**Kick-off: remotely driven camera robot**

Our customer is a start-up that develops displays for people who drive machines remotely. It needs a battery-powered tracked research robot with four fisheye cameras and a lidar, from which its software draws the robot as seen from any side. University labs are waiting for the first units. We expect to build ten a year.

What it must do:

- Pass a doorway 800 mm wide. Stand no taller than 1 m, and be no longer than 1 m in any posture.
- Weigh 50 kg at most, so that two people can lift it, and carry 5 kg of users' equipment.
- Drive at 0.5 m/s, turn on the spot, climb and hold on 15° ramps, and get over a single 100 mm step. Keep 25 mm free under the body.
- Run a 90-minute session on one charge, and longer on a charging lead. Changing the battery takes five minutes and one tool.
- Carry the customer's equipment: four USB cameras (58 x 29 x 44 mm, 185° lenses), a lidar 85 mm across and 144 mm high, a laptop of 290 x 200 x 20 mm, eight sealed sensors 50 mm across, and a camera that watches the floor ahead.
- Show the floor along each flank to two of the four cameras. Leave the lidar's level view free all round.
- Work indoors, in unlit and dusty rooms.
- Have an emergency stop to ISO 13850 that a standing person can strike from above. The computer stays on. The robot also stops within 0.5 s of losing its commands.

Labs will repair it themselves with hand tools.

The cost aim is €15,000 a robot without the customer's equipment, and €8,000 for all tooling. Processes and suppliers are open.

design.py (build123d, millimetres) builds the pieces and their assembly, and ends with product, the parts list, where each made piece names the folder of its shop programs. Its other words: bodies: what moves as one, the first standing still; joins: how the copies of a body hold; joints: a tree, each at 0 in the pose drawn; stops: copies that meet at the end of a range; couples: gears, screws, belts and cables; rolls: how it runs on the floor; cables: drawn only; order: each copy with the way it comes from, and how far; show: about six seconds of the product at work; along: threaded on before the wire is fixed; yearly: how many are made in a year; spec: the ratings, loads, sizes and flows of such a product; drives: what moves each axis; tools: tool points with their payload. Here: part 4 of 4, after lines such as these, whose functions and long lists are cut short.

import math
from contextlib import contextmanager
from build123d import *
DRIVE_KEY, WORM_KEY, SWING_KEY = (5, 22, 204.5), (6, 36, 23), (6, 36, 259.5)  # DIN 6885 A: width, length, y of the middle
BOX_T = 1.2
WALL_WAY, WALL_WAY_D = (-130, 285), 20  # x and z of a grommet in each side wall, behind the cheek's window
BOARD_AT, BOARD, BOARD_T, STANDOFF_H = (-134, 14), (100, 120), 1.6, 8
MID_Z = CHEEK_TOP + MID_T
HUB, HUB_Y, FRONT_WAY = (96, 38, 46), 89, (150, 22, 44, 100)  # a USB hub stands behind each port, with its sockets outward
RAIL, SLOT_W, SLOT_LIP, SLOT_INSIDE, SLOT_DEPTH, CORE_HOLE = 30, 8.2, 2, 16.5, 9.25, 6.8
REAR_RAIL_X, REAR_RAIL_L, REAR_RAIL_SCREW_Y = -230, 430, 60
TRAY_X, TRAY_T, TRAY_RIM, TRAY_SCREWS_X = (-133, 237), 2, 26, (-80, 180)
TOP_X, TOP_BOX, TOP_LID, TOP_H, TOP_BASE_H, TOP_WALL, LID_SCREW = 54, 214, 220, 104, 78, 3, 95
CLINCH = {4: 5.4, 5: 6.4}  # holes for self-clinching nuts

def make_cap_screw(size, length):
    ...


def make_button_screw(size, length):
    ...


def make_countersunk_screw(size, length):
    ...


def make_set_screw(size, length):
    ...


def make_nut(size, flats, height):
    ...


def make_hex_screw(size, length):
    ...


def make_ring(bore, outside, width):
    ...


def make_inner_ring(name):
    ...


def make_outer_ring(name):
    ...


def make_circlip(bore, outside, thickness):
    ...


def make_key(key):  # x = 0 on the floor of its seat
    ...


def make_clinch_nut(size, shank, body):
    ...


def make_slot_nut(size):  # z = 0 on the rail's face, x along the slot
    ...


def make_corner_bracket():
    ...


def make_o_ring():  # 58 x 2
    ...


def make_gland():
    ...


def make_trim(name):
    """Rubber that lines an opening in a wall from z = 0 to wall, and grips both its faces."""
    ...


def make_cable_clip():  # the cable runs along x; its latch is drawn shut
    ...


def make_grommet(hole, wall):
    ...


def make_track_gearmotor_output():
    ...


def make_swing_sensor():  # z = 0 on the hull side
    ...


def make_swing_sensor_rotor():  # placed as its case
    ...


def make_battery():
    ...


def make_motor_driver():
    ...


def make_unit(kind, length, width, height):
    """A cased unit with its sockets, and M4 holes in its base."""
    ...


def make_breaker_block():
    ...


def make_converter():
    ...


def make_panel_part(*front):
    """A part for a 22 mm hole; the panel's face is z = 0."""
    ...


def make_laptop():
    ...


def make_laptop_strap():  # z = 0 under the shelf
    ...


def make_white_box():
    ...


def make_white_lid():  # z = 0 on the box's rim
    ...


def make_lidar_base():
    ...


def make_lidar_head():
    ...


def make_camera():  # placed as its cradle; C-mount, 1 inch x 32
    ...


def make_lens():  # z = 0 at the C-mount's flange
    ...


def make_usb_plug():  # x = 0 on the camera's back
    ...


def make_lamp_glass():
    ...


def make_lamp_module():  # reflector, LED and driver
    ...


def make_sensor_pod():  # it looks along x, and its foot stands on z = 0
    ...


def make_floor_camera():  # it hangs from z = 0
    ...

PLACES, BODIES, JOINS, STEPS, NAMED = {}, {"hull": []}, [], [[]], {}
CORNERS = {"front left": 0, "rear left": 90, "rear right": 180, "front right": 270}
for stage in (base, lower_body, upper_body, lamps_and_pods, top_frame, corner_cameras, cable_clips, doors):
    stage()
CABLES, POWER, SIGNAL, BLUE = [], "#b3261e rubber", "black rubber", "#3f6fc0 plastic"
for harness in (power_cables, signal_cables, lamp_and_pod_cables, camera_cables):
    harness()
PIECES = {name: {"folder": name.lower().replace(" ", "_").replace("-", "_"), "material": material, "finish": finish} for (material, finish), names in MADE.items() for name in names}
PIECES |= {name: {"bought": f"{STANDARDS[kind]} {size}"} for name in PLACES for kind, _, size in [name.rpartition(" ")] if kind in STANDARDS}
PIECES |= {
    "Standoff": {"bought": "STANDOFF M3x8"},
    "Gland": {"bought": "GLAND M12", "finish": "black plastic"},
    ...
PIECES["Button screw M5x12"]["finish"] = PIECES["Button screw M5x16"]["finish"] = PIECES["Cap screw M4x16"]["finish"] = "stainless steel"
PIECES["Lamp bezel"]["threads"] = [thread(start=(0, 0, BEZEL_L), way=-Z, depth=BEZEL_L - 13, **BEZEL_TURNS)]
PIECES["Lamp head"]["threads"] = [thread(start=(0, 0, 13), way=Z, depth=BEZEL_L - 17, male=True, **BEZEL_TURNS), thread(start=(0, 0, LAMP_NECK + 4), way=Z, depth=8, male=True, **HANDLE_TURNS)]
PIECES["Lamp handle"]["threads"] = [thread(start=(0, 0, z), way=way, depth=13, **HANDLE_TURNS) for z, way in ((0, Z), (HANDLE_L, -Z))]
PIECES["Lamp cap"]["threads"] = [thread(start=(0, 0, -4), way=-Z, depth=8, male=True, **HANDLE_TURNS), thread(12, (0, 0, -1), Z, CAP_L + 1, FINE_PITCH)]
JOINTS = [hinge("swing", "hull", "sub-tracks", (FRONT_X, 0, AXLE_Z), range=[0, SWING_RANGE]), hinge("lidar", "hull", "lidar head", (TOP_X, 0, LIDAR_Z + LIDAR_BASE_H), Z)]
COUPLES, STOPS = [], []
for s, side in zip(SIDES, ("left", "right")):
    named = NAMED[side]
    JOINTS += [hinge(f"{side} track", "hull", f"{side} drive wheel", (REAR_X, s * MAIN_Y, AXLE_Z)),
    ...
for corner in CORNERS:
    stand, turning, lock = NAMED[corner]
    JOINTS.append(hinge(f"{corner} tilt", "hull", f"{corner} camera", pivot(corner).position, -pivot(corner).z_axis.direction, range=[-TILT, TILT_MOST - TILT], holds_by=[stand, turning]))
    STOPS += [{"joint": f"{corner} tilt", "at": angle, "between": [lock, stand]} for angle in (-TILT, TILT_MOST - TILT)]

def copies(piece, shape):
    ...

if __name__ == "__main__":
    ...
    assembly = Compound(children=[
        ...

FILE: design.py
        *copies("Track gearmotor output", make_track_gearmotor_output()),  # Track gearmotor output
        *copies("Key 5x22", make_key(DRIVE_KEY)),  # Key 5x22
        *copies("Inner ring 6804", make_inner_ring("6804")),  # Inner ring 6804
        *copies("Outer ring 6804", make_outer_ring("6804")),  # Outer ring 6804
        *copies("Key 6x36", make_key(SWING_KEY)),  # Key 6x36
        *copies("Swing sensor", make_swing_sensor()),  # Swing sensor
        *copies("Swing sensor rotor", make_swing_sensor_rotor()),  # Swing sensor rotor
        *copies("Circlip 20", make_circlip(19, 23.4, 1.2)),  # Circlip 20
        *copies("Circlip 32", make_circlip(28, 33.7, 1.2)),  # Circlip 32
        *copies("Motor driver", make_motor_driver()),  # Motor driver
        *copies("Battery", make_battery()),  # Battery
        *copies("Standoff", make_ring(3, 4.2, STANDOFF_H)),  # Standoff
        *copies("Floor trim", make_trim("Floor trim")),  # Floor trim
        *copies("Breaker block", make_breaker_block()),  # Breaker block
        *copies("Contactor", make_unit("Contactor", 60, 50, 60)),  # Contactor
        *copies("Main switch", make_panel_part((29, 0), (29, 8), (22, 8), (20, 24, 2))),  # Main switch
        *copies("Tether inlet", make_panel_part((29, 0), (29, 3), (23, 3), (23, 14, 1))),  # Tether inlet
        *copies("Mid trim", make_trim("Mid trim")),  # Mid trim
        *copies("USB hub", make_unit("USB hub", *HUB)),  # USB hub
        *copies("Port trim", make_trim("Port trim")),  # Port trim
        *copies("Top trim", make_trim("Top trim")),  # Top trim
        *copies("Converter trim", make_trim("Converter trim")),  # Converter trim
        *copies("Stop button", make_panel_part((29, 0), (29, 10), (20, 10), (20, 26), (40, 28), (40, 40, 5))),  # Stop button
        *copies("Converter 5 V", make_converter()),  # Converter 5 V
        *copies("Converter 12 V", make_converter()),  # Converter 12 V
        *copies("Converter 19 V", make_converter()),  # Converter 19 V
        *copies("Sensor pod", make_sensor_pod()),  # Sensor pod
        *copies("Floor camera", make_floor_camera()),  # Floor camera
        *copies("Lamp module", make_lamp_module()),  # Lamp module
        *copies("O-ring", make_o_ring()),  # O-ring
        *copies("Lamp glass", make_lamp_glass()),  # Lamp glass
        *copies("Gland", make_gland()),  # Gland
        *copies("Laptop", make_laptop()),  # Laptop
        *copies("Laptop strap", make_laptop_strap()),  # Laptop strap
        *copies("Cable clip", make_cable_clip()),  # Cable clip
        *copies("White box", make_white_box()),  # White box
        *copies("Grommet", make_grommet(30, TRAY_T + TOP_WALL)),  # Grommet
        *copies("Wall grommet", make_grommet(WALL_WAY_D, BOX_T)),  # Wall grommet
        *copies("Lidar interface", make_unit("Lidar interface", 70, 60, 28)),  # Lidar interface
        *copies("Wireless adapter", make_unit("Wireless adapter", 70, 34, 20)),  # Wireless adapter
        *copies("Lidar base", make_lidar_base()),  # Lidar base
        *copies("Lidar head", make_lidar_head()),  # Lidar head
        *copies("White lid", make_white_lid()),  # White lid
        *copies("Corner bracket", make_corner_bracket()),  # Corner bracket
        *copies("Camera", make_camera()),  # Camera
        *copies("Fisheye lens", make_lens()),  # Fisheye lens
        *copies("USB plug", make_usb_plug()),  # USB plug
        *copies("Button screw M4x10", make_button_screw(4, 10)),  # Button screw M4x10
        *copies("Button screw M4x12", make_button_screw(4, 12)),  # Button screw M4x12
        *copies("Button screw M4x6", make_button_screw(4, 6)),  # Button screw M4x6
        *copies("Button screw M4x8", make_button_screw(4, 8)),  # Button screw M4x8
        *copies("Button screw M5x10", make_button_screw(5, 10)),  # Button screw M5x10
        *copies("Button screw M5x12", make_button_screw(5, 12)),  # Button screw M5x12
        *copies("Button screw M5x16", make_button_screw(5, 16)),  # Button screw M5x16
        *copies("Button screw M5x8", make_button_screw(5, 8)),  # Button screw M5x8
        *copies("Button screw M6x10", make_button_screw(6, 10)),  # Button screw M6x10
        *copies("Button screw M6x12", make_button_screw(6, 12)),  # Button screw M6x12
        *copies("Button screw M6x16", make_button_screw(6, 16)),  # Button screw M6x16
        *copies("Button screw M6x30", make_button_screw(6, 30)),  # Button screw M6x30
        *copies("Button screw M6x8", make_button_screw(6, 8)),  # Button screw M6x8
        *copies("Cap screw M3x8", make_cap_screw(3, 8)),  # Cap screw M3x8
        *copies("Cap screw M4x12", make_cap_screw(4, 12)),  # Cap screw M4x12
        *copies("Cap screw M4x16", make_cap_screw(4, 16)),  # Cap screw M4x16
        *copies("Cap screw M5x20", make_cap_screw(5, 20)),  # Cap screw M5x20
        *copies("Cap screw M5x30", make_cap_screw(5, 30)),  # Cap screw M5x30
        *copies("Cap screw M6x20", make_cap_screw(6, 20)),  # Cap screw M6x20
        *copies("Cap screw M6x25", make_cap_screw(6, 25)),  # Cap screw M6x25
        *copies("Cap screw M8x40", make_cap_screw(8, 40)),  # Cap screw M8x40
        *copies("Clinch nut M4", make_clinch_nut(4, CLINCH[4], 7.9)),  # Clinch nut M4
        *copies("Clinch nut M5", make_clinch_nut(5, CLINCH[5], 8.7)),  # Clinch nut M5
        *copies("Countersunk screw M4x10", make_countersunk_screw(4, 10)),  # Countersunk screw M4x10
        *copies("Hex screw M6x50", make_hex_screw(6, 50)),  # Hex screw M6x50
        *copies("Large washer M6", make_ring(6.6, 22, 2)),  # Large washer M6
        *copies("Nut M6", make_nut(6, 10, 5.2)),  # Nut M6
        *copies("Panel nut", make_nut(22, 27, 4)),  # Panel nut
        *copies("Set screw M4x6", make_set_screw(4, 6)),  # Set screw M4x6
        *copies("Set screw M6x6", make_set_screw(6, 6)),  # Set screw M6x6
        *copies("Slot nut M5", make_slot_nut(5)),  # Slot nut M5
        *copies("Slot nut M6", make_slot_nut(6)),  # Slot nut M6
        *copies("Washer M5", make_ring(5.3, 10, 1)),  # Washer M5
        *copies("Washer M6", make_ring(6.4, 12, 1.6)),  # Washer M6
        *copies("Wave washer M6", make_ring(6.4, 12, 0.5)),  # Wave washer M6
        *copies("Wide washer M6", make_ring(6.4, 18, 1.6)),  # Wide washer M6
    ])

product = {
    "name": "Tracked teleoperation robot with four fisheye cameras",
    "yearly": 10,
    "pieces": PIECES,
    "bodies": BODIES,
    "joins": JOINS,  # screws in hubs, shafts, carriers and track plates are also set with medium thread-locker
    "joints": JOINTS,
    "stops": STOPS,
    "couples": COUPLES,
    # Each motor gives 0.23 N m at 3,700 rpm; the planetary gearhead passes 85% of it, the worm gear 45%. The belts run at 0.55 m/s.
    "drives": [*[{"joint": f"{side} track", "by": NAMED[side]["motor"], "rated": 7.5, "peak": 15, "speed": 555, "brake": True} for side in ("left", "right")],
               {"joint": "swing", "by": NAMED["swing motor"], "rated": 40, "peak": 80, "speed": 55, "brake": True},
               {"joint": "lidar", "by": NAMED["lidar"], "rated": 0.02, "peak": 0.05, "speed": 3600}],  # the lidar's torques are estimates
    "tools": [{"on": "Mid deck-1", "at": [REAR_RAIL_X + RAIL, 0, MID_Z], "payload_kg": 5}],
    "rolls": {"along": [1, 0, 0], "wheels": [[f"{side} track", NAMED[side]["drive drums"][1]] for side in ("left", "right")]},  # the drums roll on the belts' lower runs
    "cables": CABLES,
    "order": STEPS[0],
    "show": [{"move": {"roll": 350, "lidar": 720}, "seconds": 1.5},
             {"move": {"swing": 140, "lidar": 1440, **{f"{corner} tilt": -35 for corner in CORNERS}}, "seconds": 2},
             {"move": {"roll": 0, "swing": 180, "lidar": 2160}, "seconds": 1.5},
             {"move": {"swing": 0, "lidar": 2880, **{f"{corner} tilt": 0 for corner in CORNERS}}, "seconds": 2}],
    "spec": {"grams": 42000,
             "volts": 24},
}
